We fly mapping surveys with our own fleet, from field bases without a runway, and repair the machines ourselves.
We need a battery-powered fixed-wing mapping drone that takes off and lands vertically.

1. Volume: 200 aircraft a year.
2. Take-off mass 15 kg. Payload up to 5 kg, held safely at 4 g in gusts.
3. Two hours in the air with our standard camera at about 70 km/h, including a vertical take-off and landing.
4. The camera measures 66 x 94 x 40 mm and weighs 360 g. Its 61 mm lens barrel looks straight down. It has four M3 threads on 56 x 84 mm and needs 12 V, 8 W.
5. It touches down on grass or gravel at up to 1 m/s. Air temperature is -10 to 45 °C, and aircraft stand in full sun.
6. Assembled, it spans at most 3.8 m and stands at most 0.6 m high, to fit our field shelters. Taken apart for the van, no piece is longer than 1.8 m.
7. Two people rig it in ten minutes with no more than one hand key. Batteries are changed without tools. Parts that come off for the van and look alike must not run in the wrong place.
8. The supply is 44.4 V nominal, charged as two 22.2 V packs on our chargers. The crew must be able to isolate it by hand, and to disarm the motors from outside.
9. What a bad landing breaks must be exchangeable at a field base with hand tools.
10. The maker is a small drone-building shop. It does not lay up fibre laminates, though it can buy finished stock.

The designer's answer:

**Lifting it and flying it are two jobs**

Vertical flight needs thrust equal to weight for a couple of minutes; the survey needs a fraction of that for two hours. Tilting rotors would do both with fewer motors, but they put bearings and actuators into the load path of machines that live on gravel. I use four fixed lift rotors and a separate pusher, and accept about 2 kg of idle lift motors, controllers and propellers in cruise.

The lift propellers are 22 inch. An 18 inch set would need 22/18 = 1.22 times the ideal hover power. The axes stand at stations 92 and 1,082 (mm aft of the nose), 528 mm out. The front discs clear the leading edge by about 115 mm and the rear discs clear the tail by about 57 mm in plan. The rear discs pass over the trailing edge by 7 mm, well above it.

Each lift motor is a 220 rpm/V outrunner, so it gives 60/(2π × 220) = 0.043 N m/A, or 2.4 N m at its 55 A peak. I estimate that hover with 5 kg aboard takes 1.2 N m. A motor with a 12 mm stator is rated for just that and would have nothing in hand. Mine has 20 mm: at the same current density that gives 20/12 × 1.2 = 2.0 N m, of which I count on 1.7 in air at 45 °C. It costs 100 g a motor.

The pusher is rated for 1 N m. At 4,000 rpm that is 420 W, against roughly 315 W in cruise. Stopped upright, its lower blade would come to about 30 mm from the floor, where all but the shortest grass can reach it. So the motor has a position sensor, and at zero throttle its controller parks the blades level, 259 - 18 = 241 mm up. The level is set once the propeller's nut is tight. Disarmed, the controller leaves the blades free.

Two six-cell 25 Ah packs in series give 44.4 V and 1,110 Wh. They sit in the nose, with the camera under the wing, so that the centre of gravity falls near station 580. The middle of the rotors is at 587.

For the tail I compare a fin and tailplane with a V. The V needs two panels and two servos, and at 32° it reaches about 500 mm above the floor. Carrying the tail on the rotor booms would make it depend on the joints that come apart for transport.

**A wing that goes into a van**

Each wing slides onto two carbon tubes: 30 x 26 mm for bending and 16 x 14 mm, 120 mm behind it, for twist. Flush latches only hold the wing home. At 19.6 kg and 4 g, half the lift is 385 N, about 0.61 m outboard of the root: 235 N m. The main tube's section modulus is 1,155 mm³, so it sees 203 MPa; carbon tube with mostly lengthwise fibres bears over 500 MPa.

A boom in one piece would make each wing package a metre deep. I bolt a short aluminium centre tube under the wing and plug an arm into each end. A climb at 64 N a rotor puts 64 N × 438 mm = 28 N m on the tube at its front clamp. With 654 mm³ that is 43 MPa. The tube also has a slot for the leads, so I bond a doubler inside it there.

The arm coupling is turned aluminium, with a key, a threaded collar and an O-ring that keeps the collar from shaking loose. The key enters 30 mm from home, the contacts 8 mm and the thread 6 mm, so nobody can screw up a misaligned plug. The connector inserts at the four stations are each turned by a further 90°. A wrong arm stops on them before the thread engages.

**Skins without laminate**

Without layup, a stiff sandwich skin is out. Printed skins 1.5 m long would need many joints. I vacuum-form polycarbonate: 1 mm for the fuselage, 0.8 mm for wings and tail. It takes knocks but is soft, so foam stringers tie the wing skins together and 3 mm plywood ribs and webs hold the shape. Forming splits fuselage, wings and tail into halves, and glass tape laps the butt seams inside.

Heat is the awkward part. From 25 to 60 °C, half of a 1,478 mm skin wants to grow 739 × 35 × 65e-6 = 1.7 mm, while the carbon spar caps hardly move. A rigid glue line would fight that. The wing and tail skins therefore lie on a 1 mm elastic bond wherever they meet carbon or plywood, and small pips on ribs and webs set its thickness.

Most flat pieces are laser-cut plywood, with slots and tabs that place each other. Small curved pieces, such as saddles, wing tips, servo frames and boom blocks, are sintered nylon, since 200 a year doesn't justify a mould for each. The motor housing is needed 800 times a year, so I have it moulded in ASA. It gets 1.5° of draft, and the sides of its arm slot lean 3° so that the mould halves shut on a slope. Motor clamps and their caps are milled from aluminium, because they carry the rotor and cool its controller.

**Payload and landing**

The payload hangs on a 2.28 mm aluminium plate between two bearers. At 4 g, 5 kg is 196 N. Half of that, 34.5 mm inboard of the plate's screws, gives 3.4 N m. Beside the lens opening 31 mm of width remains: 31 × 2.28²/6 = 26.9 mm³, so 126 MPa, under half the yield of 6061-T6. Each plate screw carries 49 N.

The front legs are one bow of 7075, 40 x 4.76 mm at its middle. A 1 m/s landing puts about 300 N on a foot, 173 mm outside the saddle's edge: 52 N m, or about 345 MPa. At 19.6 kg it rises to about 376 MPa, still under the yield near 500. At 300 N each of the four screws sees 52 N m/(2 × 28 mm) = 0.93 kN, so they go into a tapped aluminium plate and not into nylon.

A ventral fin is the third foot. Four M3 screws alone hold it, so that it can be changed. In the same landing about 250 N comes on it. If it slides sideways with half of that, 210 mm under its flange, the flange is levered up with 26 N m: 26 N m/58 mm = 0.45 kN on two screws. Each insert spreads its half over 75 mm² of nylon, at 3 MPa. The flange is 78 mm long and bends over the 20 mm between screws and fin: 0.45 kN × 20 mm = 9 N m. At 2.5 mm thick it would see 111 MPa, over twice what sintered nylon bears; at 5 mm it sees 28 MPa.

**Controls and wiring**

Each control surface has its own 1 N m servo, a pushrod and pinned hinges. At 70 km/h, with a hinge-moment coefficient of 0.3, an aileron needs about 231 Pa × 0.037 m² × 0.059 m × 0.3 = 0.15 N m, against 0.7 N m rated at the surface.

One power board behind the camera feeds five 80 A controllers and carries seven fused regulators. The lift motors' leads run through keyed plugs at wing root, boom and arm, all with 60 A contacts for the 55 A peak. A 150 A fuse lies between the packs. The autopilot stands on gel mounts on a shelf under the rear hatch.

Motors, controllers, servos, propellers, latches, carbon stock and all electronics but the power board are bought.

**Putting it together**

Frames, tray and shelf go into one fuselage half, and the other half closes it. The wing harness is laid before the upper skin goes on, with slack so that its plugs can be drawn out later. Booms are wired on the bench and plug in as they are bolted up. For service, the power board and camera are reached through the belly; the autopilot, radio and pusher controller through the rear hatch.

**Against the brief**

1. Volume: the processes suit 200 a year; not costed.
2. Mass: missed. I estimate 16.9 kg with the camera. With 5 kg aboard it is about 19.6 kg, and then only with smaller 16 Ah packs. With the camera, 20 Ah packs would save only about 1 kg and leave (16 - 1.9) Ah / 7.1 A = 2.0 hours, so I ask the buyer whether 16.9 and 19.6 kg may stand. The payload plate holds 4 g by calculation; its bearers and the whole wing are to be proof-loaded.
3. Endurance: to be tested. With 20% in reserve and two minutes of hover at 57 A, (20 - 1.9) Ah / 7.1 A gives about 2.5 hours.
4. Camera: met. The plate has its 56 x 84 mm hole pattern and a 65 mm opening for the 61 mm barrel, the body fits the bay of 130 x 115 x 70 mm, and the board's 12 V outlet gives 1 A, or 12 W against 8 W.
5. Landing: to be tested. By calculation the bow holds when both front feet touch together; one foot first, and the nylon fin as rear foot, need drop tests. The pusher's parking must be tried in descents, since only level blades clear the grass. The elastic bonds need a test at -10 and 60 °C, and the packs and electronics one at -10 °C and one after standing in full sun at 45 °C. The cooling vents are open, so I claim no rain rating.
6. Size: met. Span is 3,378 mm and height about 500 mm; the longest piece is the fuselage with its pusher, about 1,595 mm.
7. Rigging: to be tested. It takes one hex key, for the tail screws, as long as the propellers stay on their arms; the ten minutes are to be timed. The battery hatch and straps open by hand. Arms are coded.
8. Supply: met for isolating, missed for disarming. The battery plugs isolate it, and a latching button on the right flank disarms all five motors. It sits less than 200 mm from the right rear rotor's disc in plan, so it is for use with the rotors stopped. It must move out near the right wing tip, some 700 mm beyond the disc, which takes more pins at the wing root. An open lead must then keep all five motors disarmed on the ground, yet never stop them in flight; the circuit that tells the two apart has to be worked out.
9. Repair: missed for the wing tips, otherwise met. Arms, wings, tail panels, leg bow, ventral fin and nose cap come off with hand tools. The wing tips are bonded, and that is the repair I like least. They must be held by screws alone; how those sit in the thin skins and the tip's spigot has to be worked out. The data radio's aerial stands inside the fin, where a bad landing can break it too. It is a push fit in the tail frame, and a bridge in the fin keeps it from sliding out. With the fin off and its lead unplugged at the radio, it draws out by hand.

The weak spot is hover with 5 kg in hot air. By calculation the lift motors have 0.5 N m in hand there, which a hover at 45 °C has to confirm.

The model that follows still has the arming button on the flank and the wing tips bonded. Both changes hold up the release, as do the tests named above and the buyer's answer on mass.

design.py (build123d, millimetres) builds the pieces and their assembly, and ends with product, the parts list, where each made piece names the folder of its shop programs. Its other words: bodies: what moves as one, the first standing still; joins: how the copies of a body hold; joints: a tree, each at 0 in the pose drawn; loops: pins that close a linkage; cables: drawn only; order: each copy with the way it comes from, and how far; show: about six seconds of the product at work; yearly: how many are made in a year; spec: the ratings, loads, sizes and flows of such a product; drives: what moves each axis; tools: tool points with their payload; balances: it walks, flies, swims or balances. Part 1 of 5:

FILE: design.py
"""A 15 kg electric mapping aircraft with four lift rotors, a V-tail and a pusher.

x runs to the right wing, y to the nose, z up from the floor. A station is a distance aft of the nose.
Of a handed pair the right one is drawn, and copy 1 is the right one.
"""
import math
from bisect import bisect
from functools import cache
from itertools import accumulate

from build123d import *


# Stock and fits
WALL = 1
SKIN = 0.8  # wing, tail and control surface skins
PLY = 3
GLUE = 0.1  # bond line
WIDE_GLUE = 0.18  # bond line at the free face or the rim of a formed piece
ELASTIC = 1  # bond line of foam tape or polyurethane, wherever a wing's or tail's skin lies on carbon or plywood
PIP = 12  # length of the pips on ribs and webs that set it
SEAM = 1  # gap at a hatch's end
SEAM_TAPE = (25, 0.2)  # glass cloth, laid wet inside the skins' butt seams
LEAN = 0.05  # draft of the fuselage halves at their joint
M3_CLEAR, M4_CLEAR = 3.4, 4.5
CORNER = 1.6  # left by the small trimming cutter
BIG_CORNER = 10  # left by the long trimming cutter

# Fuselage: station, half width, belly, crown, height of the widest line, fullness above and below
HULL = [
    (0, 0, 215, 215, 215, 2, 2),
    (15, 37, 184, 246, 215, 2, 2.1),
    (55, 65, 161, 276, 216, 2.1, 2.3),
    (140, 90, 146, 308, 220, 2.2, 2.7),
    (215, 99, 141, 326, 223, 2.2, 3),
    (320, 103, 140, 339, 226, 2.2, 3),
    (450, 103, 140, 347, 228, 2.2, 3),
    (600, 102, 140, 349, 230, 2.2, 3),
    (750, 98, 143, 344, 234, 2.1, 3),
    (860, 93, 153, 336, 238, 1.9, 2.8),
    (1040, 77, 180, 322, 246, 2, 2.5),
    (1220, 58, 208, 307, 254, 2.1, 2.2),
    (1300, 47, 219, 299, 257, 2.1, 2.1),
    (1360, 38, 225, 294, 258, 2, 2),
    (1440, 30, 230, 288, 259, 2, 2),
    (1513, 27, 231, 287, 259, 2, 2)]
NOSE_SEAM, HULL_END = 140, 1513
# Wing root fairing: x, and how far it stands out ahead, behind, over the crest, over the rear and below the root section
FAIRING = [(15, 35, 72, 9, 27, 43), (35, 32, 66, 7.5, 22, 40), (55, 28, 55, 4.8, 15, 36), (72, 22, 36, 2.8, 8, 28),
           (85, 12, 15, 1.4, 3.2, 12), (95, 4, 5, 0.6, 1, 3), (105, 0, 0, 0, 0, 0), (115, -1, -1, -0.6, -0.6, -0.8)]
FAIRING_EDGE = 1.6  # half thickness of its trailing edge
BATTERY_HATCH_END, BATTERY_SILL = 440, 255  # sill height
AVIONICS_HATCH = ((860, 318), (1224, 288))  # station and height of its sill's two ends
BELLY_HATCH, BELLY_SILL = (446, 614), 153
NOSE_RING, NOSE_SCREWS = (122, 170), [(131, 52), (131, -45)]  # station, angle above the widest line
HATCH_SCREW = (160, 27)  # holds the battery hatch's rib, and stays in
HATCH_RIB, TONGUE = (150, 170), (40, 10, 2)  # stations; the tongue's width, reach under the nose cap and thickness
TONGUE_NOTCH, HATCH_LAND = (44, 2.5), 4
TAIL_FRAME, AVIONICS_SCREWS = (1198, 1262), [(1100, 53), (1170, 51), (1212, 70)]
AVIONICS_RAIL = (21, 319)  # along the sill
SEAMS = {"Bow tape": (172, 444, -1), "Belly tape": (620, 1324, -1), "Crown tape": (444, 857, 1), "Tail cone tape": (1226, 1324, 1)}  # from, to, belly or crown
CLIP_SCREWS = [(962, 36), (1026, 33)]
BUTTON = (1090, 25)  # arming button, on the right flank only
ANTENNAS, ANTENNA_D = (534, 640), 5  # their caps; a 2.4 GHz sleeve dipole hangs under each
DIPOLE_AT, DIPOLE_L, DIPOLE_Z = 1240, 156, 62  # the 900 MHz half-wave dipole stands in the ventral fin
VENTS, VENT_D = [(s, -25) for s in range(1040, 1130, 16)], 8  # cooling air outlets
INLETS = [(60, -55), (74, -55), (88, -55)]
BAY_FRAME, HATCH_FRAME = 442, 859  # frames and trays
TRAY_Z, TRAY_FRONT, TRAY_TAB = 166, 172, 40
BATTERY, BATTERY_FRONT = (70, 210, 95), 196  # six-cell 25 Ah pack, placed to balance between the rotors
BATTERY_PAD, PAD_SQUEEZED = (80, 18, 10), 7  # sponge at each end takes packs 205 to 215 long
STRAPS, STRAP_W, STRAP_T = (236, 366), 25, 1.2
BATTERY_SOCKET, QS8, QS8_SCREW = (32, 301), (30, 14), 19.5  # QS8 panel socket
QS8_POLE = 8
FUSE, FUSE_Z, FUSE_EAR = (62, 22, 16), 260, 36  # MIDI fuse holder on the battery bay's rear wall
SHELF_Z, SHELF_T, SHELF_TAB = 250, 2, 40  # bonded from flank to flank, it closes the tail boom's section under the hatch
SHELF_BOSS = (18, 8, 8)  # flange, diameter, height
BEARER, BEARER_HOLE, BEARER_PEG, BELLY_POST = (118, 16, 12), (35, 10), 20, 53.5  # the payload plate and the belly cover each have their own screws
# The payload bay is 115 long, 130 wide and 70 high over its plate; a larger sensor hangs under the plate, through the open belly, with 180 to the ground
PAYLOAD_Z, PAYLOAD_W, PAYLOAD_T, CAMERA_HOLES, LENS_D = 186, 96, 2.28, (28, 42), 61  # the plate bears 5 kg at 4 g
CAMERA, CAMERA_PLUG, CAMERA_PLUG_AT = (66, 94, 40), (10, 18), (20, 20)
AUTOPILOT, AUTOPILOT_AT, DAMPERS, DAMPER_H = (44, 72, 20), 920, (14, 21), 12  # on gel it slides and rocks at 15 to 46 Hz, under the rotors' 70 to 90
# The power board stands on the spar frame and faces the payload bay, where a hand reaches it through the belly
BOARD, BOARD_Z, BOARD_HOLES, STANDOFF_H = (112, 88, 2), 246, [(x, y) for x in (-51, 51) for y in (-39, 39)], 10
BATTERY_PADS = ((13.5, 37), (-13.5, 37))  # wire holes, plus and minus
XT60_PITCH, XT60_H = 7.2, 4
OUTLETS = {"right front": (-47.5, 15), "right rear": (-47.5, -3), "left front": (47.5, 15), "left rear": (47.5, -3), "pusher": (-47.5, -21)}  # XT60 sockets, mouths outward
HEADERS = {"right wing": (-38, -33), "left wing": (38, -33), "right tail": (-26, -33), "left tail": (26, -33), "pusher": (-17.5, -33), "autopilot": (0, -36),
           "camera": (16, -33), "monitor": (-12, -22), "backup": (2, -22), "arming": (20, -22)}
DRIVER_HOLE = 10  # in the bay frame, in line with the board's upper screws
RADIO, RADIO_AT, RADIO_HOLE = (46, 62, 16), 1000, 28
RC_RECEIVER, RC_RECEIVER_X = (18, 32, 7), -52
CONTROLLER, CONTROLLER_EAR, CRUISE_CONTROLLER_AT = (32, 52, 16), 19.5, 1106  # 80 A
RECEIVER, RECEIVER_AT, RECEIVER_Z = (50, 15), 98, 190
PITOT, PITOT_AT, PITOT_Z = (6, 70), 100, 128

# Landing gear
LEG_AT, LEG_W, LEG_T, LEG_Z = 320, 40, 4.76, 137
LEG_FLAT, LEG_R, LEG_ANGLE, LEG_STRAIGHT = 50, 160, 56, 66
LEG_SWEEP = (22, 33)  # its front and rear edge run so far forward toward the foot
LEG_BREAK = 0.5  # its four long edges are brushed round to this radius before painting
# A landing at 1 m/s puts 300 N on a foot, which levers the bow over the saddle's edge: 0.9 kN on each screw, which the plate above the block takes.
LEG_BOLTS, LEG_SADDLE_W, LEG_PLATE = [(x, y) for x in (-20, 20) for y in (-10, 10)], 96, (96, 30, 6.35)
FOOT_L, FOOT_W = 40, 13
FIN = [(6, 1248, 40, 0.22), (60, 1228, 62, 0.17), (130, 1192, 100, 0.14), (180, 1156, 138, 0.14), (230, 1108, 188, 0.14)]  # height, leading edge, chord, thickness
FIN_FLANGE, FIN_SCREWS = (66, 5), [(1204, -64), (1256, -62)]  # width and thickness; screws by the tail frame's two webs

# Wing; its own origin lies on the main joiner's station, in the chord plane
JOINER_AT, WING_Z, INCIDENCE = 600, 300, 2.5
ROOT_X, TIP_X = 105, 1583
ROOT_LE, ROOT_CHORD, TIP_LE, TIP_CHORD = 464, 379, 544, 182
THICKNESS, CAMBER = 0.13, 0.03  # NACA 3413
ROOT_GAP = 0.2  # to each side of the root joint
# Wing tip: x, leading edge, trailing edge, rise
WING_TIP = [(1583.2, 544, 726, 0), (1600, 549, 726, 1.5), (1617, 562, 726, 5), (1634, 578, 727, 10), (1650, 599, 729, 17),
            (1665, 627, 732, 25), (1676, 658, 735, 33), (1685, 700, 739, 40), (1689, 726, 741, 43)]
TRIP_STRIP, TRIP_SIZE = ((110, 580), (1572, 590)), (4, 0.25)
SPAR_Y, CAP = -17.6, (12, 2)  # spars, ribs and joiners
MAIN_JOINER, MAIN_D = (0, 10), 30  # y, z
REAR_JOINER, REAR_D = (-120, 8), 16
JOINER_PLAY = 2  # at each end of a joiner, so that the wings seat on their roots
SLEEVE_COLLAR = (20, 45)  # length, and how far its flange reaches forward
BOOM_X, BOOM_Z = 528, 270
BOOM_RIB, BOOM_BLOCKS = 28, {"front": (-11, 78), "rear": (-118, -96)}  # hard points between the two boom ribs
BOOM_CLAMPS, BOOM_BOLT, BOOM_CAP, BOOM_INSERT_Z = (530, 706), 21.5, (16, 3, 6), 301  # stations; a cap's length, wall and ears
RIBS = {"Root rib": ROOT_X + ROOT_GAP + PLY / 2, "Sleeve rib": 262, "Inner boom rib": BOOM_X - BOOM_RIB, "Outer boom rib": BOOM_X + BOOM_RIB,
        "Servo rib": 858, "Aileron rib": 1180, "Aileron end rib": 1508, "Tip rib": 1572}
BAYS = {"inner": (162, RIBS["Inner boom rib"] - PLY / 2), "outer": (RIBS["Outer boom rib"] + PLY / 2, RIBS["Servo rib"] - PLY / 2), "aileron": (945, RIBS["Aileron end rib"] - PLY / 2)}
STRINGERS = {"Inner front stringer": (0.22, *BAYS["inner"]), "Inner middle stringer": (0.57, *BAYS["inner"]), "Inner aft stringer": (0.86, *BAYS["inner"]),
             "Outer front stringer": (0.22, BAYS["outer"][0], BAYS["aileron"][1]), "Outer middle stringer": (0.57, *BAYS["outer"]), "Outer aft stringer": (0.86, *BAYS["outer"]),
             "Aileron stringer": (0.57, *BAYS["aileron"])}
HARNESS, CONNECTOR, CONNECTOR_SCREW = (-46, 8), (32, 14), 20.5
# The boom's plug mates with a socket in the wing as the boom is bolted up
SADDLE_JOINT, SADDLE_PLUG_L, SADDLE_SOCKET_L = (653, 296), 8, 14  # station and height of the joint; depths of the two bodies
BOOM_SLOT, HOLDER_TOP, SOCKET_BAR, BAR_PEG = (20, 50), 294, 8, 3
TUBE_SLOT, DOUBLER_L, DOUBLER_BORE = (12, 33), 90, 26.93  # the leads pass in one row; with the doubler the slot's ends see 52 MPa under a climb's 28 N m
LATCH, LATCH_X, LATCH_YS = (68, 32, 8), 125, (69, -90)
LATCH_PIVOT, LATCH_THROW, LATCH_SCREW, KEEPER_SCREW = (12, -4.5), 10, (4.5, 12), (7, -14)
AILERON, HINGE_LINE, AILERON_THROW = (865, 1499), 0.75, 20
HINGE_GAP, END_GAP, RELIEF = 0.6, 1.5, 4  # the skins' cut-outs for the ailerons have round reliefs at their corners
# Pinned hinges: a leaf's width, reach and thickness
LEAF, KNUCKLE, END_FLOAT = (16, 13, 0.8), (2.4, 7, 1), 0.6
AILERON_HINGES, RUDDERVATOR_HINGES, HINGE_END = 4, 3, 30
HINGE_DROP = SKIN + GLUE + KNUCKLE[0] / 2  # of the pins under the top
WEB_AHEAD = 6.5  # the rear web's middle lies so far ahead of the hinge

# Tail; its own origin lies where the panels' middle planes meet, on the hinges' station
TAIL_HINGE, TAIL_APEX, DIHEDRAL = 1448, 246, 32
# Along the panel, leading edge, trailing edge
TAIL = [(20, 1247, 1513), (128, 1276, 1513), (235, 1305, 1513), (315, 1326.5, 1513), (342, 1334, 1513), (366, 1342, 1514), (389, 1355, 1519),
        (413, 1374, 1526), (434, 1396, 1534), (452, 1422, 1540), (466, 1455, 1544), (474, 1490, 1546), (477.5, 1524, 1547)]
TAIL_THICKNESS, TAIL_ROOT = 0.1, 73
TAIL_PANEL, TAIL_PANEL_RISE = [(60, 7), (283, 7), (283, 46), (60, 146)], 0.4  # raised doubler in the upper skin
RUDDERVATOR, RUDDERVATOR_THROW = (59, 359), 25
END_SLOT, END_SLOT_AT = (20, 4.6), (1, -25)  # at the ruddervator's outer end
TAIL_RIBS = {"Tail rib": 196, "Tail end rib": 364}
TAIL_ROD, TAIL_PIN, TAIL_LEAD = (103, 10, 14), (22, 6, 16), 62  # y, diameter, where it begins
TAIL_CONNECTOR_D, TAIL_CONNECTOR = 6.5, (24, 38, 54)  # along the panel: the socket's back, the joint, the plug's back
FITTING, FITTING_AT, FITTING_HOLE = (12.7, 56, 15), (44, -30), 11
FITTING_BOSS = 6.5  # passes the fuselage's skin and seats on the insert
TAIL_BLOCK = 1325

# Servos and linkage
SERVO, SERVO_SHAFT, SERVO_LUG = (33, 30, 10), 8, 18.5
SERVO_X, ARM_X, ARM_R = -8, 11, 16
SERVO_FRAME, SERVO_COVER, COVER_SCREWS = (70, 58, 12), (60, 48, 1), [(x, y) for x in (-25, 25) for y in (-19, 19)]
WING_SERVO, TAIL_SERVO = (905, -60), (130, 50)
HORN_BALL, BALL_D, BALL_OUT, ROD_L = (5, -11), 4.8, 5.5, 40

# Booms and rotors
ROTORS, PARKED = (92, 1082), (-1, 3, 0, -2)
ARM_D, CENTRE_TUBE_D, CENTRE_TUBE_WALL = 30, 31.75, 0.9
MOUTHS = (425, 871)  # of the two couplings
COUPLING_THREAD, COLLAR_D, PILOT_D, PILOT_L = 33, 36, 25, 40
SOCKET_FLANGE, SOCKET_L, PLUG_FLANGE, PLUG_L, COLLAR_LIP, COLLAR_SKIRT = (16, 27), 57, (31.4, 6), 56, 5, 15
ARM_CODING = (0, 90, 180, 270)  # each station's connector inserts are turned so far, and a wrong arm stops on them short of the thread
KEY_D, KEY_L, KEY_AT, COLLAR_THREAD_L = 3, 6, 30, 6  # going home, the key enters 30 out, the contacts 8 out and the thread 6 out
SOCKET_PIN_AT, PLUG_PIN_AT, CLAMP_PIN_Y = 47, 34, -22  # dowels carry the wing's vertical through to each rotor's axis
SADDLE_R = 17.4
FRONT_SADDLE = [(468, 287.6), (474, 296), (482, 308), (492, 316), (503, 318), (520, 312), (560, 300)]  # station, top
REAR_SADDLE = [(620, 300), (700, 302), (745, 305), (768, 306.5), (792, 305), (808, 302), (818, 296), (826, 287.6)]
# On top of the wing each saddle ends in an oval land, 1 thick or more: its stations, the oval's half axes, and the cut's reach and depth
SADDLE_LIPS, LIP_OVAL, LIP_TRIM = (497, 761), (20, 50), (10, 4)
CLAMP, CLAMP_Y, CLAMP_TOP, CLAMP_GAP, CAP_H = (47, 46), -6, 20.5, 0.5, 18
CLAMP_SCREWS = [(x, CLAMP_Y + y) for x in (-19.5, 19.5) for y in (-18, 18)]
POD, POD_DEPTH, POD_WALL = (75, 96), 36, 1.2
LIFT_MOTOR, LIFT_MOTOR_BOLTS, HUB_SCREW, HUB_H = (69, 43), 32, 10, 9
HUB_PLATE = (72, 20, 1.9)
LIFT_PITCH = 168  # 22 x 6.6 inch
# Radius, leading and trailing edge seen along the shaft, thickness
LIFT_BLADE = [(14, 10, -10, 7), (36, 11, -13, 6), (58, 12, -23, 5), (82, 13, -30, 4.4), (115, 13, -33, 4), (155, 13, -31, 3.4),
              (195, 12, -25, 2.8), (235, 11, -17, 2.2), (265, 9, -12, 1.6), (275, 7, -8, 1.2), (279.5, 3, -4, 0.8)]
THRUST_Z, PUSHER_PITCH, PUSHER_HUB = 259, 356, (36, 21)  # 18 x 14 inch
PUSHER_BLADE = [(10, 12, -12, 19), (35, 13, -13, 16), (65, 15, -15, 10), (100, 18, -18, 5.5), (140, 18, -18, 4.5), (180, 15, -14, 3.2),
                (210, 11, -9, 2.2), (223, 7, -5, 1.5), (228.5, 3, -2, 1)]
CRUISE_MOTOR, CRUISE_MOTOR_BOLTS = (66, 44), 30
FIREWALL_D, FIREWALL_SPIGOT, FIREWALL_T, FIREWALL_SCREW = 53, (46, 38, 24), 3.5, 1497
PHASE_WAY, PHASE_WAY_D = (10, -10), 9  # the pusher's leads leave its base here, between two screws, and pass the firewall


# ---------------------------------------------------------------- Master shapes

def between(keys, rows, key):
    """The row at that key, on smooth curves that pass through the rows and never overshoot them."""
    k = min(max(bisect(keys, key) - 1, 0), len(keys) - 2)
    h = keys[k + 1] - keys[k]
    t, row = (key - keys[k]) / h, []
    for column in zip(*rows):
        rates = [(b - a) / (q - p) for a, b, p, q in zip(column, column[1:], keys, keys[1:])]
        slopes = [rates[0], *(2 * p * q / (p + q) if p * q > 0 else 0 for p, q in zip(rates, rates[1:])), rates[-1]]
        row.append((1 + 2 * t) * (1 - t) ** 2 * column[k] + t * (1 - t) ** 2 * h * slopes[k] + t * t * (3 - 2 * t) * column[k + 1] + t * t * (t - 1) * h * slopes[k + 1])
    return row


def table(rows, key):
    return between([r[0] for r in rows], [r[1:] for r in rows], key)


def steps(start, end, count):
    return [start + (end - start) * k / count for k in range(count + 1)]


def spline(points, tangents=None):
    return Edge.make_spline(points, tangents, parameters=list(range(len(points))), scale=False)


def closed(edge):
    return Wire([edge, Edge.make_line(edge @ 1, edge @ 0)])


def slab(x, y, z):
    """A box between the given pairs of coordinates."""
    return Solid.make_box(abs(x[1] - x[0]), abs(y[1] - y[0]), abs(z[1] - z[0]), Plane((min(x), min(y), min(z))))


def peg(place, diameter, start, end):
    """A cylinder along the z of a place."""
    return Solid.make_cylinder(diameter / 2, end - start, Plane(place).offset(start))


def aimed(origin, way, x_way=None):
    return Plane(origin, x_dir=x_way, z_dir=way).location


def left(place, flat=False):
    """The place's mirror image, for a piece that is mirrored or symmetric across x, or for a flat one."""
    plane, sign = Plane(place), -1 if flat else 1
    origin, x_way, z_way = (Vector(-v.X, v.Y, v.Z) for v in (plane.origin, plane.x_dir, plane.z_dir))
    return aimed(origin, z_way * sign, x_way * -sign)


def pair(*places, flat=False):
    return [*places, *(left(place, flat) for place in places)]


def other_hand(part):
    return mirror(part, Plane.YZ)


def oval_point(row, angle, lean):
    width, belly, crown, widest, above, below = row
    c, s = math.cos(math.radians(angle)), math.sin(math.radians(angle))
    power, height = (above, crown - widest) if s > 0 else (below, widest - belly)
    r = (abs(c) ** power + abs(s) ** power) ** (-1 / power)
    return width * r * c, widest + (height - lean * abs(width * r * c)) * r * s


def oval_flank(station, row, lean, side=1):
    points = [Vector(side * x, -station, z) for x, z in (oval_point(row, angle, lean) for angle in steps(-90, 90, 16))]
    return spline(points, [Vector(side, 0, lean) * abs(points[1].X), Vector(-side, 0, lean) * abs(points[-2].X)])


def oval(station, row, lean=0):
    return Wire([oval_flank(station, row, lean, side) for side in (1, -1)])


def hull_row(station, inset=0):
    width, belly, crown, *rest = between([math.sqrt(r[0]) for r in HULL], [r[1:] for r in HULL], math.sqrt(station))
    inset *= min(1, width / 80) if station < NOSE_SEAM else 1
    return (width - inset, belly + inset, crown - inset, *rest)


def on_hull(station, angle, depth=0):
    """A place on the fuselage's skin or that far under it, with z pointing outward."""
    def point(s, a):
        x, z = oval_point(hull_row(s), a, LEAN)
        return Vector(x, -s, z)
    aft = point(station + 1, angle) - point(station - 1, angle)
    way = (point(station, angle + 0.5) - point(station, angle - 0.5)).cross(aft).normalized()
    return aimed(point(station, angle) - way * depth, way, aft.cross(way).normalized())


def hull_width(station, z, inset):
    """Half the fuselage's width at that height."""
    low, high = -90, 90
    for _ in range(24):
        x, height = oval_point(hull_row(station, inset), middle := (low + high) / 2, LEAN)
        low, high = (middle, high) if height < z else (low, middle)
    return x


def hull_stations(start, end):
    """Closer together toward nose and tail, where the lines bend most."""
    cuts = [start, *(s for s in (HULL[4][0], HULL[12][0]) if start + 15 < s < end - 15), end]
    return [start, *(s for a, b in zip(cuts, cuts[1:]) for s in steps(a, b, max(3, round((b - a) / (28 if 200 < a < 1200 else 12))))[1:])]


@cache
def hull(inset, start, end):
    """The fuselage's body between two stations, so far under its skin."""
    return Solid.make_loft([oval(s, hull_row(s, inset), LEAN) for s in hull_stations(start, end)])


@cache
def half_hull(inset, start, end, past=0):
    """The right half of it, reaching so far past the joint."""
    sections = []
    for s in hull_stations(start, end):
        flank = oval_flank(s, hull_row(s, inset), LEAN)
        corners = [flank @ 1, *([flank @ 1 + Vector(-1, 0, LEAN) * past, flank @ 0 - Vector(1, 0, LEAN) * past] if past else []), flank @ 0]
        sections.append(Wire([flank, *(Edge.make_line(a, b) for a, b in zip(corners, corners[1:]))]))
    return Solid.make_loft(sections)


@cache
def nose(inset, end):
    stations = [0.15 + (end - 0.15) * t ** 1.8 for t in steps(0, 1, 18)]
    return Solid.make_loft([oval(s + inset * (1 - s / NOSE_SEAM), hull_row(s, inset), LEAN) for s in stations])


def foil(fraction, side, thickness, camber):
    """Height of a NACA four-digit section over its chord."""
    f = fraction
    half = 5 * thickness * (0.2969 * math.sqrt(f) - 0.126 * f - 0.3516 * f ** 2 + 0.2843 * f ** 3 - 0.1036 * f ** 4)
    return camber * (1 - ((f - 0.4) / (0.4 if f < 0.4 else 0.6)) ** 2) + side * half


def foil_point(section, fraction, side, grow=0):
    """(y, z) on the section (leading edge, chord, thickness, camber), so far outside it."""
    edge, chord, *shape = section
    a, b = max(fraction - 1e-4, 0), fraction + 1e-4
    way = Vector(side * (foil(b, side, *shape) - foil(a, side, *shape)), side * (b - a)).normalized() if fraction else Vector(1, 0)
    return edge - fraction * chord + way.X * grow, foil(fraction, side, *shape) * chord + side * 0.1 * fraction + way.Y * grow


def foil_height(section, y, side, grow=0):
    return foil_point(section, (section[0] - y) / section[1], side, grow)[1]


def foil_points(section, grow=0, last=1, tail=0):
    """From the trailing edge over the top and back underneath; last cuts it short, and tail draws it out."""
    fractions = [last * (1 - math.cos(math.radians(angle))) for angle in steps(0, 90, 16)]
    return [(y - tail * (f == fractions[-1]), z) for side, run in ((1, fractions[::-1]), (-1, fractions[1:])) for f in run for y, z in [foil_point(section, f, side, grow)]]


def foil_wire(x, section, grow=0, last=1, tail=0, rise=0):
    return closed(spline([Vector(x, y, z + rise) for y, z in foil_points(section, grow, last, tail)]))


WING = Pos(0, -JOINER_AT, WING_Z) * Rot(INCIDENCE, 0, 0)
LAND = 0.4  # the skins lie on each other so far at the trailing edge


def wing_section(x):
    """The inside of the wing's skin."""
    t = (x - ROOT_X) / (TIP_X - ROOT_X)
    return JOINER_AT - ROOT_LE - t * (TIP_LE - ROOT_LE) - SKIN, ROOT_CHORD + t * (TIP_CHORD - ROOT_CHORD) - SKIN - LAND, THICKNESS, CAMBER


def wing_body(grow, start, end, last=1):
    return Solid.make_loft([foil_wire(x, wing_section(x), grow, last, LAND * (grow > 0)) for x in (start, end)], ruled=True)


def on_wing(x, y, side, grow):
    """A place on a wing's skin, in the wing's coordinates, with x along the span and z upward."""
    low, z, high = (foil_height(wing_section(x), y + d, side, grow) for d in (-1, 0, 1))
    return aimed((x, y, z), (0, low - high, 2), (1, 0, 0))


def fairing_points(x):
    """The inside of the wing root fairing."""
    ahead, behind, crest, rear, below = table(FAIRING, x)
    points = []
    for angle in steps(0, 360, 40)[:-1]:
        f, side = (1 + math.cos(math.radians(angle))) / 2, 1 if angle < 180 else -1
        y, z = foil_point(wing_section(ROOT_X), f, side)
        swell = (crest + (rear - crest) * min(1, ((f - 0.3) / 0.55) ** 2) if side > 0 else below) * math.sqrt(1 - (2 * f - 1) ** 4)
        edge = (FAIRING_EDGE * math.sqrt(1 - f ** 200) - 0.1) * f ** 8
        points.append(Vector(0, y + ahead * (1 - f) ** 2 - behind * f ** 3, z + side * (swell + edge)))
    return points


def fairing_wire(x, grow):
    here, further = fairing_points(x), fairing_points(x + 0.1)
    ways = [Vector(1, 0, 0).cross(b - a).normalized() for a, b in zip(here[-1:] + here[:-1], here[1:] + here[:1])]
    points = [p + Vector(x, 0, 0) + way * grow * math.hypot(1, (p - q).dot(way) / 0.1) for p, q, way in zip(here, further, ways)]
    return Wire([Edge.make_spline(points, periodic=True, parameters=list(range(len(points) + 1)))])


@cache
def fairing(grow):
    return WING * Solid.make_loft([fairing_wire(x, grow) for x in steps(FAIRING[0][0] - grow, FAIRING[-1][0] - 6 - grow, 16)])


TAIL_PLACE = Pos(0, -TAIL_HINGE, TAIL_APEX) * Rot(0, -DIHEDRAL, 0)
TAIL_RUN = [0, *accumulate(math.dist(a[:2], b[:2]) for a, b in zip(TAIL, TAIL[1:]))]  # along the leading edge


def tail_section(x, outside=False):
    """The inside of the tail's skin; with outside, the section that the outer face is grown from."""
    front, back = table(TAIL, x)
    sweep = (table(TAIL, x + 0.05)[0] - table(TAIL, x - 0.05)[0]) / 0.1
    front += SKIN * (1 if outside else math.hypot(1, sweep))
    return TAIL_HINGE - front, back - front - LAND, TAIL_THICKNESS, 0


def tail_stations(start, end):
    """Evenly spaced along the leading edge."""
    spans = [r[0] for r in TAIL]
    a, b = (between(spans, [(run,) for run in TAIL_RUN], x)[0] for x in (start, end))
    return [start, *(between(TAIL_RUN, TAIL, run)[0] for run in steps(a, b, max(3, round((b - a) / 22)))[1:-1]), end]


@cache
def tail_body(grow, start, end, last=1, rise=0):
    return Solid.make_loft([foil_wire(x, tail_section(x, grow > 0), grow, last, LAND * (grow > 0), rise) for x in tail_stations(start, end)])


class Flap:
    """A control surface with its servo, in the coordinates of its panel. Its own x lies over the hinge pins, and z = 0 is its top."""

    def __init__(self, panel, section, span, hinge_y, throw, servo, hinges):
        self.panel, self.section, self.span, self.hinge_y, self.throw = panel, section, span, hinge_y, throw
        start, end = (Vector(x, hinge_y(x), foil_height(section(x), hinge_y(x), 1, SKIN)) for x in span)
        edges = [Vector(x, section(x)[0] - section(x)[1] - LAND, SKIN + 0.1) for x in span]
        way = (end - start).normalized()
        plane = Plane(start, x_dir=way, z_dir=way.cross(start - edges[0]).normalized())
        self.place, self.length = plane.location, (end - start).length
        self.chords = [-plane.to_local_coords(edge).Y for edge in edges]
        middle = sum(span) / 2
        under = plane.to_local_coords(Vector(middle, hinge_y(middle), foil_height(section(middle), hinge_y(middle), -1, SKIN)))
        self.wedge = math.atan2(-under.Z - 2 * SKIN, sum(self.chords) / 2 + under.Y)
        self.bevel = math.radians(throw + 3) + math.acos(plane.z_dir.Z)
        self.hinges = steps(HINGE_END, self.length - HINGE_END, hinges - 1)
        x = span[1] - HINGE_END
        skin = plane.to_local_coords(Vector(x, hinge_y(x) + LEAF[1], foil_height(section(x), hinge_y(x) + LEAF[1], 1, SKIN)))
        self.lean = Rot(math.degrees(math.atan2(skin.Z, skin.Y)), 0, 0)  # of the fixed leaves, which lie under the panel's skin
        x, y = servo
        behind, ahead = (Vector(x, y + d, foil_height(section(x), y + d, -1)) for d in (-15, 15))
        self.servo = aimed((behind + ahead) / 2, way.cross(ahead - behind).normalized(), way)
        self.shaft = self.servo * Pos(ARM_X, SERVO_SHAFT, 1 + SERVO[2] / 2)
        along = plane.to_local_coords(self.shaft.position).X
        self.horn = self.place * Pos(along, *self.heel(along)) * Rot(-math.degrees(self.wedge), 0, 0) * Pos(0, 0, -WIDE_GLUE)
        self.studs = [self.shaft * Pos(BALL_OUT, 0, -ARM_R), self.horn * Pos(BALL_OUT, *HORN_BALL)]

    def chord(self, x):
        return self.chords[0] + (self.chords[1] - self.chords[0]) * x / self.length

    def heel(self, x, inset=0):
        """(y, z) where the bevelled nose meets the underside."""
        slope, lean = math.tan(self.wedge), math.tan(self.bevel)
        nose_y = -HINGE_GAP - inset / math.cos(self.bevel)
        depth = (2 * SKIN - inset / math.cos(self.wedge) + slope * (self.chord(x) + nose_y)) / (1 + slope * lean)
        return nose_y - depth * lean, -depth


WING_FLAP = Flap(WING, wing_section, AILERON, lambda x: wing_section(x)[0] - HINGE_LINE * wing_section(x)[1], AILERON_THROW, WING_SERVO, AILERON_HINGES)
TAIL_FLAP = Flap(TAIL_PLACE, tail_section, RUDDERVATOR, lambda x: 0, RUDDERVATOR_THROW, TAIL_SERVO, RUDDERVATOR_HINGES)
FLAPS = (WING_FLAP, TAIL_FLAP)


# ---------------------------------------------------------------- Places

def across(station):
    return Plane.XZ.offset(station).location


def chordwise(x):
    return Plane.YZ.offset(x).location


def crown_place(station):
    slope = (hull_row(station - 10)[2] - hull_row(station + 10)[2]) / 20
    return aimed((0, -station, hull_row(station)[2]), (0, -slope, 1), (1, 0, 0))


DOWN = Rot(0, 180, 0)
SPAR_FRAME, REAR_SPAR_FRAME = (-(WING * Pos(0, *at)).position.Y + d / 2 + 1 + GLUE / 2 + PLY / 2 for at, d in ((MAIN_JOINER, MAIN_D), (REAR_JOINER, REAR_D)))
ROOT_PLATE_X = ROOT_X - ROOT_GAP - PLY / 2
LATCHES = [on_wing(LATCH_X, y, 1, SKIN + 0.6) for y in LATCH_YS]
HATCH_LATCH = (24, 36)
HATCH_LATCHES = [crown_place(BATTERY_HATCH_END - SEAM - HATCH_LATCH[1] / 2) * Rot(0, 0, 180), crown_place(HATCH_FRAME + PLY + HATCH_LATCH[1] / 2)]
BOLT_Z = -10  # a hatch latch's bolt lies so far under its top
BEARERS = [Pos(0, -BAY_FRAME - PLY / 2, PAYLOAD_Z) * Rot(180, 0, 0), Pos(0, -SPAR_FRAME + PLY / 2, PAYLOAD_Z) * DOWN]
BEARER_SPOTS = [(side * x, BEARER_HOLE[1]) for x in (BEARER_HOLE[0], BELLY_POST) for side in (1, -1)]
PAYLOAD_SEATS, BELLY_SEATS = ([bearer * Pos(*spot) for bearer in BEARERS for spot in points] for points in (BEARER_SPOTS[:2], BEARER_SPOTS[2:]))
CAMERA_AT = sum(BELLY_HATCH) / 2
FIREWALL_SCREWS = [aimed((0, -FIREWALL_SCREW, THRUST_Z), (x, 0, z)) for x in (1, -1) for z in (1, -1)]
TAIL_SOCKETS = [(TAIL_PLACE * chordwise(0) * Pos(y, 0, 0), d, start) for y, d, start in (TAIL_ROD, TAIL_PIN)]
TAIL_LOCK = TAIL_PLACE * chordwise(0) * Pos(FITTING_AT[1], FITTING_HOLE, 0)
TAIL_LOCK_INSERT = 32.5
TAIL_WAY = TAIL_PLACE * chordwise(0) * Pos(TAIL_LEAD, 0, 0)  # of the servo's lead
FIN_SEATS = pair(*(on_hull(*at) for at in FIN_SCREWS))
AVIONICS_SEATS = [seat for at in AVIONICS_SCREWS for seat in pair(on_hull(*at))]  # right, left; the last two are in the tail frame
DIPOLE_PLACE = Pos(0, -DIPOLE_AT, DIPOLE_Z)
BOOM_BOLTS = [Pos(BOOM_X + side * BOOM_BOLT, -station, BOOM_Z) for station in BOOM_CLAMPS for side in (1, -1)]
SADDLE_PLUG, SADDLE_SOCKET = (Pos(BOOM_X, -SADDLE_JOINT[0], SADDLE_JOINT[1]) * way * Pos(0, 0, -ROOT_GAP) for way in (Pos(), DOWN))
SOCKET_BARS = [SADDLE_SOCKET * Pos(0, side * CONNECTOR_SCREW, -PLY) for side in (1, -1)]
ARMS = pair(Pos(BOOM_X, -ROTORS[0], BOOM_Z), Pos(BOOM_X, -ROTORS[1], BOOM_Z) * Rot(0, 0, 180))
COUPLINGS = pair(aimed((BOOM_X, -MOUTHS[0], BOOM_Z), (0, 1, 0), (-1, 0, 0)), aimed((BOOM_X, -MOUTHS[1], BOOM_Z), (0, -1, 0), (1, 0, 0)))
ARM_START = PLUG_FLANGE[1] + COLLAR_LIP + 1
ARM_LENGTHS = [abs(mouth - rotor) - ARM_START + CLAMP_Y + CLAMP[1] / 2 for mouth, rotor in zip(MOUTHS, ROTORS)]
CRUISE = aimed((0, -HULL_END - FIREWALL_T, THRUST_Z), (0, -1, 0), (1, 0, 0))
BOARD_PLACE = aimed((0, -SPAR_FRAME + PLY / 2 + STANDOFF_H, BOARD_Z), (0, 1, 0), (-1, 0, 0))
FUSE_PLACE = aimed((0, PLY / 2 - BAY_FRAME, FUSE_Z), (0, 1, 0), (-1, 0, 0))


# ---------------------------------------------------------------- Fuselage skins

(SILL_FRONT, SILL_HIGH), (SILL_BACK, SILL_LOW) = AVIONICS_HATCH
AVIONICS_SILL = Pos(0, -SILL_FRONT, SILL_HIGH) * Rot(math.degrees(math.atan2(SILL_HIGH - SILL_LOW, SILL_BACK - SILL_FRONT)), 0, 0)
SILL_L = math.dist(*AVIONICS_HATCH)


def avionics_opening():
    """Side view of what the avionics hatch takes from the skin."""
    with BuildSketch(Plane(AVIONICS_SILL * chordwise(0))) as opening:
        RectangleRounded(SILL_L, 60, CORNER, align=(Align.MAX, Align.MIN))
    return opening.sketch


def belly_opening(gap):
    with BuildSketch(Plane.YZ) as opening:
        with Locations((-CAMERA_AT, BELLY_SILL - 30)):
            RectangleRounded(BELLY_HATCH[1] - BELLY_HATCH[0] - 2 * gap, 60 - 2 * gap, BIG_CORNER - gap)
    return opening.sketch


def battery_opening():
    with BuildSketch(Plane.YZ) as opening:
        with Locations((-BATTERY_HATCH_END, BATTERY_SILL)):
            RectangleRounded(BATTERY_HATCH_END - NOSE_SEAM + 30, 130, CORNER, align=Align.MIN)
    return opening.sketch


def shell_openings():
    return [battery_opening(), avionics_opening(), belly_opening(0)]


def latch_outline(place, gap):
    with BuildSketch(Plane(place)) as outline:
        SlotOverall(LATCH[0] + 2 * gap, LATCH[1] + 2 * gap)
    return outline.sketch


def antenna_holes():
    return [(place, ANTENNA_D, -4, 2) for place in (*(crown_place(s) for s in ANTENNAS), Pos(0, -DIPOLE_AT, hull_row(DIPOLE_AT)[1]) * DOWN)]


def shell_holes():
    """Place, diameter, and from where to where along the place's z."""
    return [*((on_hull(*at), VENT_D, -4, 3) for at in VENTS),
            *((on_hull(*at), M3_CLEAR, -3, 2) for at in CLIP_SCREWS),
            *((Pos(x, y - LEG_AT, HULL[5][2]) * DOWN, M4_CLEAR, -6, 2) for x, y in LEG_BOLTS if x > 0),
            *((on_hull(*at), M3_CLEAR, -3, 2) for at in FIN_SCREWS),
            *antenna_holes(),
            *((screw, M3_CLEAR, 23, 30) for screw in FIREWALL_SCREWS[:2]),
            *((socket, d + 0.5, 24, 52) for socket, d, _ in TAIL_SOCKETS),
            (TAIL_WAY, TAIL_CONNECTOR_D + 0.5, 28, 46),
            (TAIL_LOCK, FITTING_BOSS + 0.5, 30, 39)]


@cache
def shell():
    with BuildPart() as half:
        add(half_hull(0, NOSE_SEAM + ROOT_GAP, HULL_END - ROOT_GAP))
        add(fairing(WALL))
        add(half_hull(WALL, NOSE_SEAM - 5, HULL_END + 5, 5), mode=Mode.SUBTRACT)
        add(fairing(0), mode=Mode.SUBTRACT)
        add(slab((WIDE_GLUE / 2, ROOT_X - ROOT_GAP), (0, -1600), (0, 400)), mode=Mode.INTERSECT)
        for opening in shell_openings():
            extrude(opening, ROOT_X, both=True, mode=Mode.SUBTRACT)
        for latch in LATCHES:
            extrude(latch_outline(WING * latch, 0.4), LATCH[2], both=True, mode=Mode.SUBTRACT)
        add([peg(*hole) for hole in shell_holes()], mode=Mode.SUBTRACT)
    return half.part


BUTTON_HOLE = (on_hull(*BUTTON), 10.2, -4, 3)


def make_right_shell():
    with BuildPart() as half:
        add(shell())
        add(peg(*BUTTON_HOLE), mode=Mode.SUBTRACT)
    return half.part


def make_left_shell():
    return other_hand(shell())


def nose_cap_holes():
    return [*((place, M3_CLEAR, -3, 2) for place in pair(*(on_hull(*at) for at in NOSE_SCREWS))),
            *((place, VENT_D, -4, 3) for place in pair(*(on_hull(*at) for at in INLETS))),
            (Pos(0, -PITOT_AT, hull_row(PITOT_AT)[1]) * DOWN, 8, -5, 3)]


def make_nose_cap():
    with BuildPart() as cap:
        add(nose(0, NOSE_SEAM - ROOT_GAP))
        add(nose(WALL, NOSE_SEAM + 4), mode=Mode.SUBTRACT)
        add([peg(*hole) for hole in nose_cap_holes()], mode=Mode.SUBTRACT)
    return cap.part


def hatch_latch_notch(place):
    """Open toward the hatch's end."""
    with BuildSketch(Plane(place)) as notch:
        with Locations((0, 5)):
            RectangleRounded(HATCH_LATCH[0] + 2 * GLUE, HATCH_LATCH[1] + 10 + 2 * GLUE, 2)
    return notch.sketch


def tongue_notch():
    with BuildSketch(Plane.XY.offset(hull_row(NOSE_SEAM)[2])) as notch:
        with Locations((0, -NOSE_SEAM - TONGUE_NOTCH[1])):
            RectangleRounded(TONGUE_NOTCH[0], 10, 2, align=(Align.CENTER, Align.MIN))
    return notch.sketch


BATTERY_HATCH_HOLES = [(place, M4_CLEAR, -3, 2) for place in pair(on_hull(*HATCH_SCREW))]
AVIONICS_HATCH_HOLES = [(AVIONICS_SILL.inverse() * place, M3_CLEAR, -3, 2) for place in AVIONICS_SEATS]
HATCH_NOTCHES = (HATCH_LATCHES[0], AVIONICS_SILL.inverse() * HATCH_LATCHES[1])


def make_battery_hatch():
    with BuildPart() as hatch:
        add(hull(0, NOSE_SEAM + SEAM / 2, BATTERY_HATCH_END - SEAM))
        add(hull(WALL, NOSE_SEAM - 5, BATTERY_HATCH_END + 5), mode=Mode.SUBTRACT)
        split(bisect_by=Plane.XY.offset(BATTERY_SILL + SEAM / 4))
        for notch in (hatch_latch_notch(HATCH_NOTCHES[0]), tongue_notch()):
            extrude(notch, 6, both=True, mode=Mode.SUBTRACT)
        add([peg(*hole) for hole in BATTERY_HATCH_HOLES], mode=Mode.SUBTRACT)
    return hatch.part


def avionics_hull(inset, past):
    """From the sill's front end."""
    return AVIONICS_SILL.inverse() * hull(inset, SILL_FRONT - past, SILL_BACK + past)


def make_avionics_hatch():
    with BuildPart() as hatch:
        add(avionics_hull(0, 5))
        add(avionics_hull(WALL, 10), mode=Mode.SUBTRACT)
        add(slab((-80, 80), (-SEAM, SEAM - SILL_L), (SEAM / 4, 40)), mode=Mode.INTERSECT)
        extrude(hatch_latch_notch(HATCH_NOTCHES[1]), 6, both=True, mode=Mode.SUBTRACT)
        add([peg(*hole) for hole in AVIONICS_HATCH_HOLES], mode=Mode.SUBTRACT)
    return hatch.part


POST_FLOOR = 2.5


def make_belly_cover():
    lens = Pos(0, -CAMERA_AT, 0)
    with BuildPart() as cover:
        extrude(belly_opening(0.5), ROOT_X, both=True)
        add(hull(1.5, BELLY_HATCH[0] - 8, BELLY_HATCH[1] + 8), mode=Mode.SUBTRACT)
        add([peg(seat, 10, 0, 50) for seat in BELLY_SEATS])  # posts, beside the payload plate
        add(peg(lens, LENS_D + 7, 130, BELLY_SILL))  # lens hood
        add(hull(0, BELLY_HATCH[0] - 5, BELLY_HATCH[1] + 5), mode=Mode.INTERSECT)
        add([peg(lens, LENS_D + 4, 130, 160), *(peg(seat, 7, POST_FLOOR, 60) for seat in BELLY_SEATS)], mode=Mode.SUBTRACT)
        add([peg(seat, M3_CLEAR, -1, POST_FLOOR + 1) for seat in BELLY_SEATS], mode=Mode.SUBTRACT)
    return cover.part


def seam_tape(name):
    """Laps both halves of the fuselage."""
    (start, end, side), (width, thickness) = SEAMS[name], SEAM_TAPE
    with BuildPart() as tape:
        add(slab((-width / 2, width / 2), (-start, -end), (SHELF_Z, SHELF_Z + side * 120)))
        add(hull(WALL, start - 2, end + 2), mode=Mode.INTERSECT)
        add([hull(WALL + thickness, start - 4, end + 4), *(peg(*hole) for hole in antenna_holes())], mode=Mode.SUBTRACT)
    return tape.part


def make_bow_tape():
    return seam_tape("Bow tape")


def make_belly_tape():
    return seam_tape("Belly tape")


def make_crown_tape():
    return seam_tape("Crown tape")


def make_tail_cone_tape():
    return seam_tape("Tail cone tape")


# ---------------------------------------------------------------- Fuselage structure

LINING = WALL + GLUE
INSERT_DEPTH = WALL + 0.5  # an insert lies just under the face of its boss


def insert_hole(place, thread, length):
    return peg(place, thread + 1, -length - 2, 2)


RING_WALL = 1.6

@cache
def make_right_nose_ring():
    """Above the sill it ends in a short straight land for the battery hatch, with a pocket for that hatch's tongue."""
    (front, back), (width, reach, thickness) = NOSE_RING, TONGUE
    cap_screws, floor = [on_hull(*at, INSERT_DEPTH) for at in NOSE_SCREWS], LINING + thickness + 1
    with BuildPart() as ring:
        add(slab((GLUE / 2, 110), (-front, -back), (130, 330)))
        add(hull(LINING + RING_WALL, front - 3, back + 3), mode=Mode.SUBTRACT)
        with BuildPart():
            add(slab((GLUE / 2, 110), (2 - NOSE_SEAM - HATCH_LAND, -NOSE_SEAM - HATCH_LAND), (130, 330)))
            add(hull(10, front - 3, back + 3), mode=Mode.SUBTRACT)
        with BuildPart():
            add(slab((GLUE / 2, width / 2 + 2), (reach + 4 - NOSE_SEAM, 1 - NOSE_SEAM - HATCH_LAND), (BATTERY_SILL, 330)))
            add(hull(floor + RING_WALL, front - 3, back + 3), mode=Mode.SUBTRACT)
        add([peg(place, 10, -7, 2) for place in cap_screws])
        add(hull(LINING, front - 2, back + 2), mode=Mode.INTERSECT)
        with BuildPart(mode=Mode.SUBTRACT):
            add(slab((0, width / 2 + 0.3), (reach + 2 - NOSE_SEAM, -back), (BATTERY_SILL, 330)))
            add(hull(floor, front - 3, back + 3), mode=Mode.SUBTRACT)
        with BuildPart(mode=Mode.SUBTRACT):
            add(slab((0, 110), (-NOSE_SEAM, -back - 1), (BATTERY_SILL, 330)))
            extrude(Face(oval(NOSE_SEAM, hull_row(NOSE_SEAM, LINING + GLUE), LEAN)), HATCH_LAND + 1, dir=(0, -1, 0), mode=Mode.SUBTRACT)
        add([insert_hole(place, 3, 6) for place in cap_screws], mode=Mode.SUBTRACT)
    return ring.part


def make_left_nose_ring():
    return other_hand(make_right_nose_ring())


def make_hatch_rib():
    """Bonded and screwed into the battery hatch. Its tongue lies under the nose cap, so that the latch alone frees the hatch: up at the rear, then aft."""
    (front, back), (width, reach, thickness) = HATCH_RIB, TONGUE
    seats, ends = pair(on_hull(*HATCH_SCREW, INSERT_DEPTH)), (NOSE_RING[0] - 3, back + 3)
    with BuildPart() as rib:
        add(slab((-110, 110), (-front, -back), (BATTERY_SILL + 1, 330)))
        add(hull(LINING + RING_WALL, *ends), mode=Mode.SUBTRACT)
        with BuildPart():
            with BuildSketch(Plane.XY.offset(BATTERY_SILL)):
                with Locations((0, reach - NOSE_SEAM)):
                    RectangleRounded(width, back - 1 - NOSE_SEAM + reach, 5, align=(Align.CENTER, Align.MAX))
            extrude(amount=75)
            add(hull(LINING + thickness, *ends), mode=Mode.SUBTRACT)
        add([peg(seat, 10, -7, 2) for seat in seats])
        add(hull(LINING, *ends), mode=Mode.INTERSECT)
        add([insert_hole(seat, 4, 6) for seat in seats], mode=Mode.SUBTRACT)
    return rib.part


def make_receiver_bracket():
    """Its foot also splices the halves of the nose ring."""
    front, back = NOSE_RING
    with BuildPart() as bracket:
        add(slab((-14, 14), (-front, -NOSE_SEAM), (140, 170)))
        add(hull(LINING + RING_WALL + 2, front - 3, back + 3), mode=Mode.SUBTRACT)
        add(slab((-14, 14), (-front, -front - 3), (140, RECEIVER_Z)))
        add(hull(LINING + RING_WALL + GLUE, front - 2, back + 2), mode=Mode.INTERSECT)
        with BuildSketch(Plane.XY.offset(RECEIVER_Z)):
            with Locations((0, -RECEIVER_AT)):
                Circle(26)
                Rectangle(28, front + 3 - RECEIVER_AT, align=(Align.CENTER, Align.MAX))
        extrude(amount=-2.5)
    return bracket.part


def make_tail_frame():
    """Its two webs, deepest at the floor, take the fin's side load round into the skin."""
    front, back = TAIL_FRAME
    seats = [seat * Pos(0, 0, -INSERT_DEPTH) for seat in (*AVIONICS_SEATS[-2:], *FIN_SEATS)]
    with BuildPart() as frame:
        add(slab((-70, 70), (-front, -back), (190, 320)))
        add(hull(LINING + 1.3, front - 3, back + 3), mode=Mode.SUBTRACT)
        for station in (front, back - 2.4):
            with BuildPart():
                add(slab((-70, 70), (-station, -station - 2.4), (190, 320)))
                add(hull(11, front - 3, back + 3), mode=Mode.SUBTRACT)
                add(slab((-70, 70), (-station, -station - 2.4), (190, round(hull_row(station)[1]) + 22)))
        add([peg(seat, 10, -7, 2) for seat in seats] + [peg(DIPOLE_PLACE, 9, DIPOLE_L - 12, DIPOLE_L)])
        add(hull(LINING, front - 2, back + 2), mode=Mode.INTERSECT)
        add([insert_hole(seat, 3, 6) for seat in seats] + [peg(DIPOLE_PLACE, ANTENNA_D - GLUE, 0, DIPOLE_L + 1)], mode=Mode.SUBTRACT)
    return frame.part


def make_tail_block():
    spigot_d, _, spigot_l = FIREWALL_SPIGOT
    seat = HULL_END - spigot_l - 1
    sockets = [(place, d, start) for socket, d, start in TAIL_SOCKETS for place in pair(socket)]
    sockets += [(place, TAIL_CONNECTOR_D, TAIL_CONNECTOR[0]) for place in pair(TAIL_WAY)]
    locks = pair(TAIL_LOCK * Pos(0, 0, TAIL_LOCK_INSERT))
    with BuildPart() as block:
        add(slab((-60, 60), (-TAIL_BLOCK, -HULL_END), (210, 310)))
        add(hull(LINING + 1.3, TAIL_BLOCK - 3, seat), mode=Mode.SUBTRACT)
        add([peg(place, d + 4, start - 3, 60) for place, d, start in sockets] + [peg(place, FITTING_BOSS + 4, -7, 10) for place in locks])
        add([slab((-14, 14), (y - TAIL_HINGE - 1.5, y - TAIL_HINGE + 1.5), (210, TAIL_APEX + 8)) for y, _, _ in (TAIL_ROD, TAIL_PIN)])  # ties the sockets together
        add(hull(LINING, TAIL_BLOCK - 2, HULL_END + 2), mode=Mode.INTERSECT)
        add([peg(place, d + 0.2, start - 0.5, 70) for place, d, start in sockets], mode=Mode.SUBTRACT)
        add([hole for place in locks for hole in (peg(place, 4, -8, 1), peg(place, FITTING_BOSS + 0.5, 0, 10))], mode=Mode.SUBTRACT)
        add([peg(place, 4.5, 15, 60) for place in pair(TAIL_WAY)], mode=Mode.SUBTRACT)
        add(peg(CRUISE, spigot_d + 0.2, -FIREWALL_T - spigot_l - 2, 0), mode=Mode.SUBTRACT)
        add([peg(screw, M3_CLEAR, 20, 32) for screw in FIREWALL_SCREWS], mode=Mode.SUBTRACT)
    return block.part


def make_firewall():
    spigot_d, bore, spigot_l = FIREWALL_SPIGOT
    with BuildPart() as cup:
        with BuildSketch(Plane.XZ):
            Polygon((8, 0), (8, -FIREWALL_T), (bore / 2, -FIREWALL_T), (bore / 2, -FIREWALL_T - spigot_l), (spigot_d / 2 - 0.5, -FIREWALL_T - spigot_l),
                    (spigot_d / 2, -FIREWALL_T - spigot_l + 0.5), (spigot_d / 2, -FIREWALL_T), (FIREWALL_D / 2, -FIREWALL_T), (FIREWALL_D / 2, -0.5), (FIREWALL_D / 2 - 0.5, 0), align=None)
        revolve()
        with PolarLocations(CRUISE_MOTOR_BOLTS / 2, 4):
            Cylinder(M4_CLEAR / 2, 2 * FIREWALL_T, mode=Mode.SUBTRACT)
        with Locations(PHASE_WAY):
            Cylinder(PHASE_WAY_D / 2, 2 * FIREWALL_T, mode=Mode.SUBTRACT)
        add([peg(CRUISE.inverse() * screw, 3, bore / 2 - 1, spigot_d / 2 + 1) for screw in FIREWALL_SCREWS], mode=Mode.SUBTRACT)
    return cup.part


def frame(station, windows, bearer=None, latch=None, joiner=None):
    """A frame's blank, drawn in x and z: windows (x, z, width, height) for air and cables, holes for a bearer's pegs and a slot for a hatch's bolt."""
    narrow = station + (PLY / 2 if station > JOINER_AT else -PLY / 2)
    with BuildSketch() as blank:
        add(Face(across(narrow).inverse() * oval(narrow, hull_row(narrow, LINING), LEAN)))
        if joiner:  # reaches out to the root plates
            with Locations((0, (WING * Pos(0, *joiner[0])).position.Z)):
                Rectangle(2 * ROOT_PLATE_X - PLY - GLUE, joiner[1])
        for x, z, width, height in windows:
            with Locations((x, z)):
                RectangleRounded(width, height, min(9, 0.45 * width, 0.45 * height), mode=Mode.SUBTRACT)
        if bearer:
            with Locations(*((x, (bearer * Pos(0, 0, -BEARER[2] / 2)).position.Z) for x in (BEARER_PEG, -BEARER_PEG))):
                Circle(3.1, mode=Mode.SUBTRACT)
        if latch:
            with Locations((0, (latch * Pos(0, HATCH_LATCH[1] / 2 + 3, BOLT_Z)).position.Z - 0.6)):
                Rectangle(10, 5, mode=Mode.SUBTRACT)
    return blank.sketch


def make_bay_frame():
    with BuildPart() as plate:
        with BuildSketch():
            add(frame(BAY_FRAME, [(0, 222, 168, 40)], BEARERS[0], HATCH_LATCHES[0]))
            with Locations((0, TRAY_Z - PLY / 2)):
                Rectangle(TRAY_TAB + 0.2, PLY + 0.2, mode=Mode.SUBTRACT)
            with Locations(*((side * BATTERY_SOCKET[0], BATTERY_SOCKET[1]) for side in (1, -1))):
                Rectangle(QS8[0] + 0.4, QS8[1] + 0.4, mode=Mode.SUBTRACT)
                with GridLocations(2 * QS8_SCREW, 0, 2, 1):
                    Circle(M3_CLEAR / 2, mode=Mode.SUBTRACT)
            with Locations((0, FUSE_Z)):
                for spacing, d in ((2 * FUSE_EAR, M3_CLEAR), (2 * (BATTERY_SOCKET[0] - QS8_POLE), 10)):  # the fuse holder's screws and leads
                    with GridLocations(spacing, 0, 2, 1):
                        Circle(d / 2, mode=Mode.SUBTRACT)
            with Locations(*((x, BOARD_Z + y) for x, y in BOARD_HOLES if y > 0)):
                Circle(DRIVER_HOLE / 2, mode=Mode.SUBTRACT)
        extrude(amount=PLY / 2, both=True)
    return plate.part


CABLE_WAY, COAX_Z = (78, 226, 22, 48), 292  # beside the power board, and over it
HAND_WAY = (0, BOARD_Z, 2 * CABLE_WAY[0] + CABLE_WAY[2], 62)  # to the root sockets' leads, before the board goes on


def make_spar_frame():
    windows = [HAND_WAY, CABLE_WAY, (-CABLE_WAY[0], *CABLE_WAY[1:]), (0, COAX_Z, 14, 6)]
    with BuildPart() as plate:
        with BuildSketch():
            add(frame(SPAR_FRAME, windows, BEARERS[1], joiner=(MAIN_JOINER, 36)))
            with Locations(*((x, BOARD_Z + y) for x, y in BOARD_HOLES)):
                Circle(M3_CLEAR / 2, mode=Mode.SUBTRACT)
        extrude(amount=PLY / 2, both=True)
    return plate.part


def make_rear_spar_frame():
    with BuildPart() as plate:
        extrude(frame(REAR_SPAR_FRAME, [(0, 255, 130, 58), (0, 188, 120, 46)], joiner=(REAR_JOINER, 22)), PLY / 2, both=True)
    return plate.part


UNDER_SHELF_Z = SHELF_Z - 14  # the pusher's supply runs here


def make_hatch_frame():
    with BuildPart() as plate:
        with BuildSketch():
            add(frame(HATCH_FRAME, [(0, SHELF_Z + 24, 116, 32), (0, UNDER_SHELF_Z, 34, 14)], latch=HATCH_LATCHES[1]))
            with Locations((0, SHELF_Z + SHELF_T / 2)):
                Rectangle(SHELF_TAB + 0.2, SHELF_T + 0.2, mode=Mode.SUBTRACT)
        extrude(amount=PLY / 2, both=True)
    return plate.part


def waterline(start, end, z):
    """The right inside of the fuselage at that height."""
    return [(hull_width(s, z, LINING), -s) for s in steps(start, end, 8)]


STOPS = (BATTERY_FRONT - PAD_SQUEEZED - PLY / 2, BATTERY_FRONT + BATTERY[1] + PAD_SQUEEZED + PLY / 2)
STRAP_X = BATTERY[0] + GLUE


def make_battery_tray():
    back = BAY_FRAME - PLY / 2
    edge = waterline(TRAY_FRONT, back, TRAY_Z - PLY)
    with BuildPart() as tray:
        with BuildSketch():
            with BuildLine():
                Spline(edge)
                Polyline(edge[-1], (TRAY_TAB / 2, -back), (TRAY_TAB / 2, -back - PLY), (0, -back - PLY))
                Line(edge[0], (0, -TRAY_FRONT))
                mirror(about=Plane.YZ)
            make_face()
            with Locations(*((side * (STRAP_X + STRAP_T / 2), -s) for side in (1, -1) for s in STRAPS)):
                Rectangle(4, STRAP_W + 2, mode=Mode.SUBTRACT)
            with Locations(*((0, -s) for s in STOPS)):
                Rectangle(TRAY_TAB + 0.2, PLY + 0.2, mode=Mode.SUBTRACT)
            with Locations((0, LEG_W / 2 + 46 - LEG_AT)):
                with GridLocations(52, 0, 2, 1):
                    RectangleRounded(40, 80, 12, mode=Mode.SUBTRACT)
        extrude(amount=PLY / 2, both=True)
    return tray.part


def make_battery_stop():
    with BuildPart() as stop:
        with BuildSketch():
            Trapezoid(110, 20, 60, align=(Align.CENTER, Align.MIN))
            Rectangle(TRAY_TAB, PLY, align=(Align.CENTER, Align.MAX))
        extrude(amount=PLY / 2, both=True)
    return stop.part


@cache
def make_right_sill_rail():
    """Stiffens the opening's edge, and its lip locates the hatch."""
    front, back = NOSE_RING[1] + 2, BATTERY_HATCH_END - 2
    with BuildPart() as rail:
        add(slab((0, 110), (-front, -back), (BATTERY_SILL - 8, BATTERY_SILL + 4)))
        add(hull(LINING + 1.3, front - 3, back + 3), mode=Mode.SUBTRACT)
        with BuildPart():
            add(slab((0, 110), (-front, -back), (BATTERY_SILL - 3, BATTERY_SILL - 1.5)))
            add(hull(9, front - 3, back + 3), mode=Mode.SUBTRACT)
        add(hull(LINING, front - 2, back + 2), mode=Mode.INTERSECT)
        add(slab((0, 110), (-front, -front - 2 * TONGUE[1]), (BATTERY_SILL, 330)), mode=Mode.SUBTRACT)  # room for the hatch's rib to slide aft
    return rail.part


def make_left_sill_rail():
    return other_hand(make_right_sill_rail())


@cache
def make_right_avionics_rail():
    """Stiffens the opening's edge; its lip locates the hatch, which is screwed to its two bosses."""
    run = (-AVIONICS_RAIL[0], -AVIONICS_RAIL[1])
    seats = [AVIONICS_SILL.inverse() * on_hull(*at, INSERT_DEPTH) for at in AVIONICS_SCREWS[:2]]
    with BuildPart() as rail:
        add([slab((0, 80), run, (-6, 3)), *(peg(seat, 15, -6, 3) for seat in seats)])
        add(avionics_hull(LINING + 1.3, 10), mode=Mode.SUBTRACT)
        with BuildPart():
            add(slab((0, 80), run, (-4, -2.5)))
            add(avionics_hull(7, 10), mode=Mode.SUBTRACT)
        add([peg(seat, 9, -7, 2) for seat in seats])
        add(avionics_hull(LINING, 5), mode=Mode.INTERSECT)
        add([insert_hole(seat, 3, 6) for seat in seats], mode=Mode.SUBTRACT)
    return rail.part


def make_left_avionics_rail():
    return other_hand(make_right_avionics_rail())
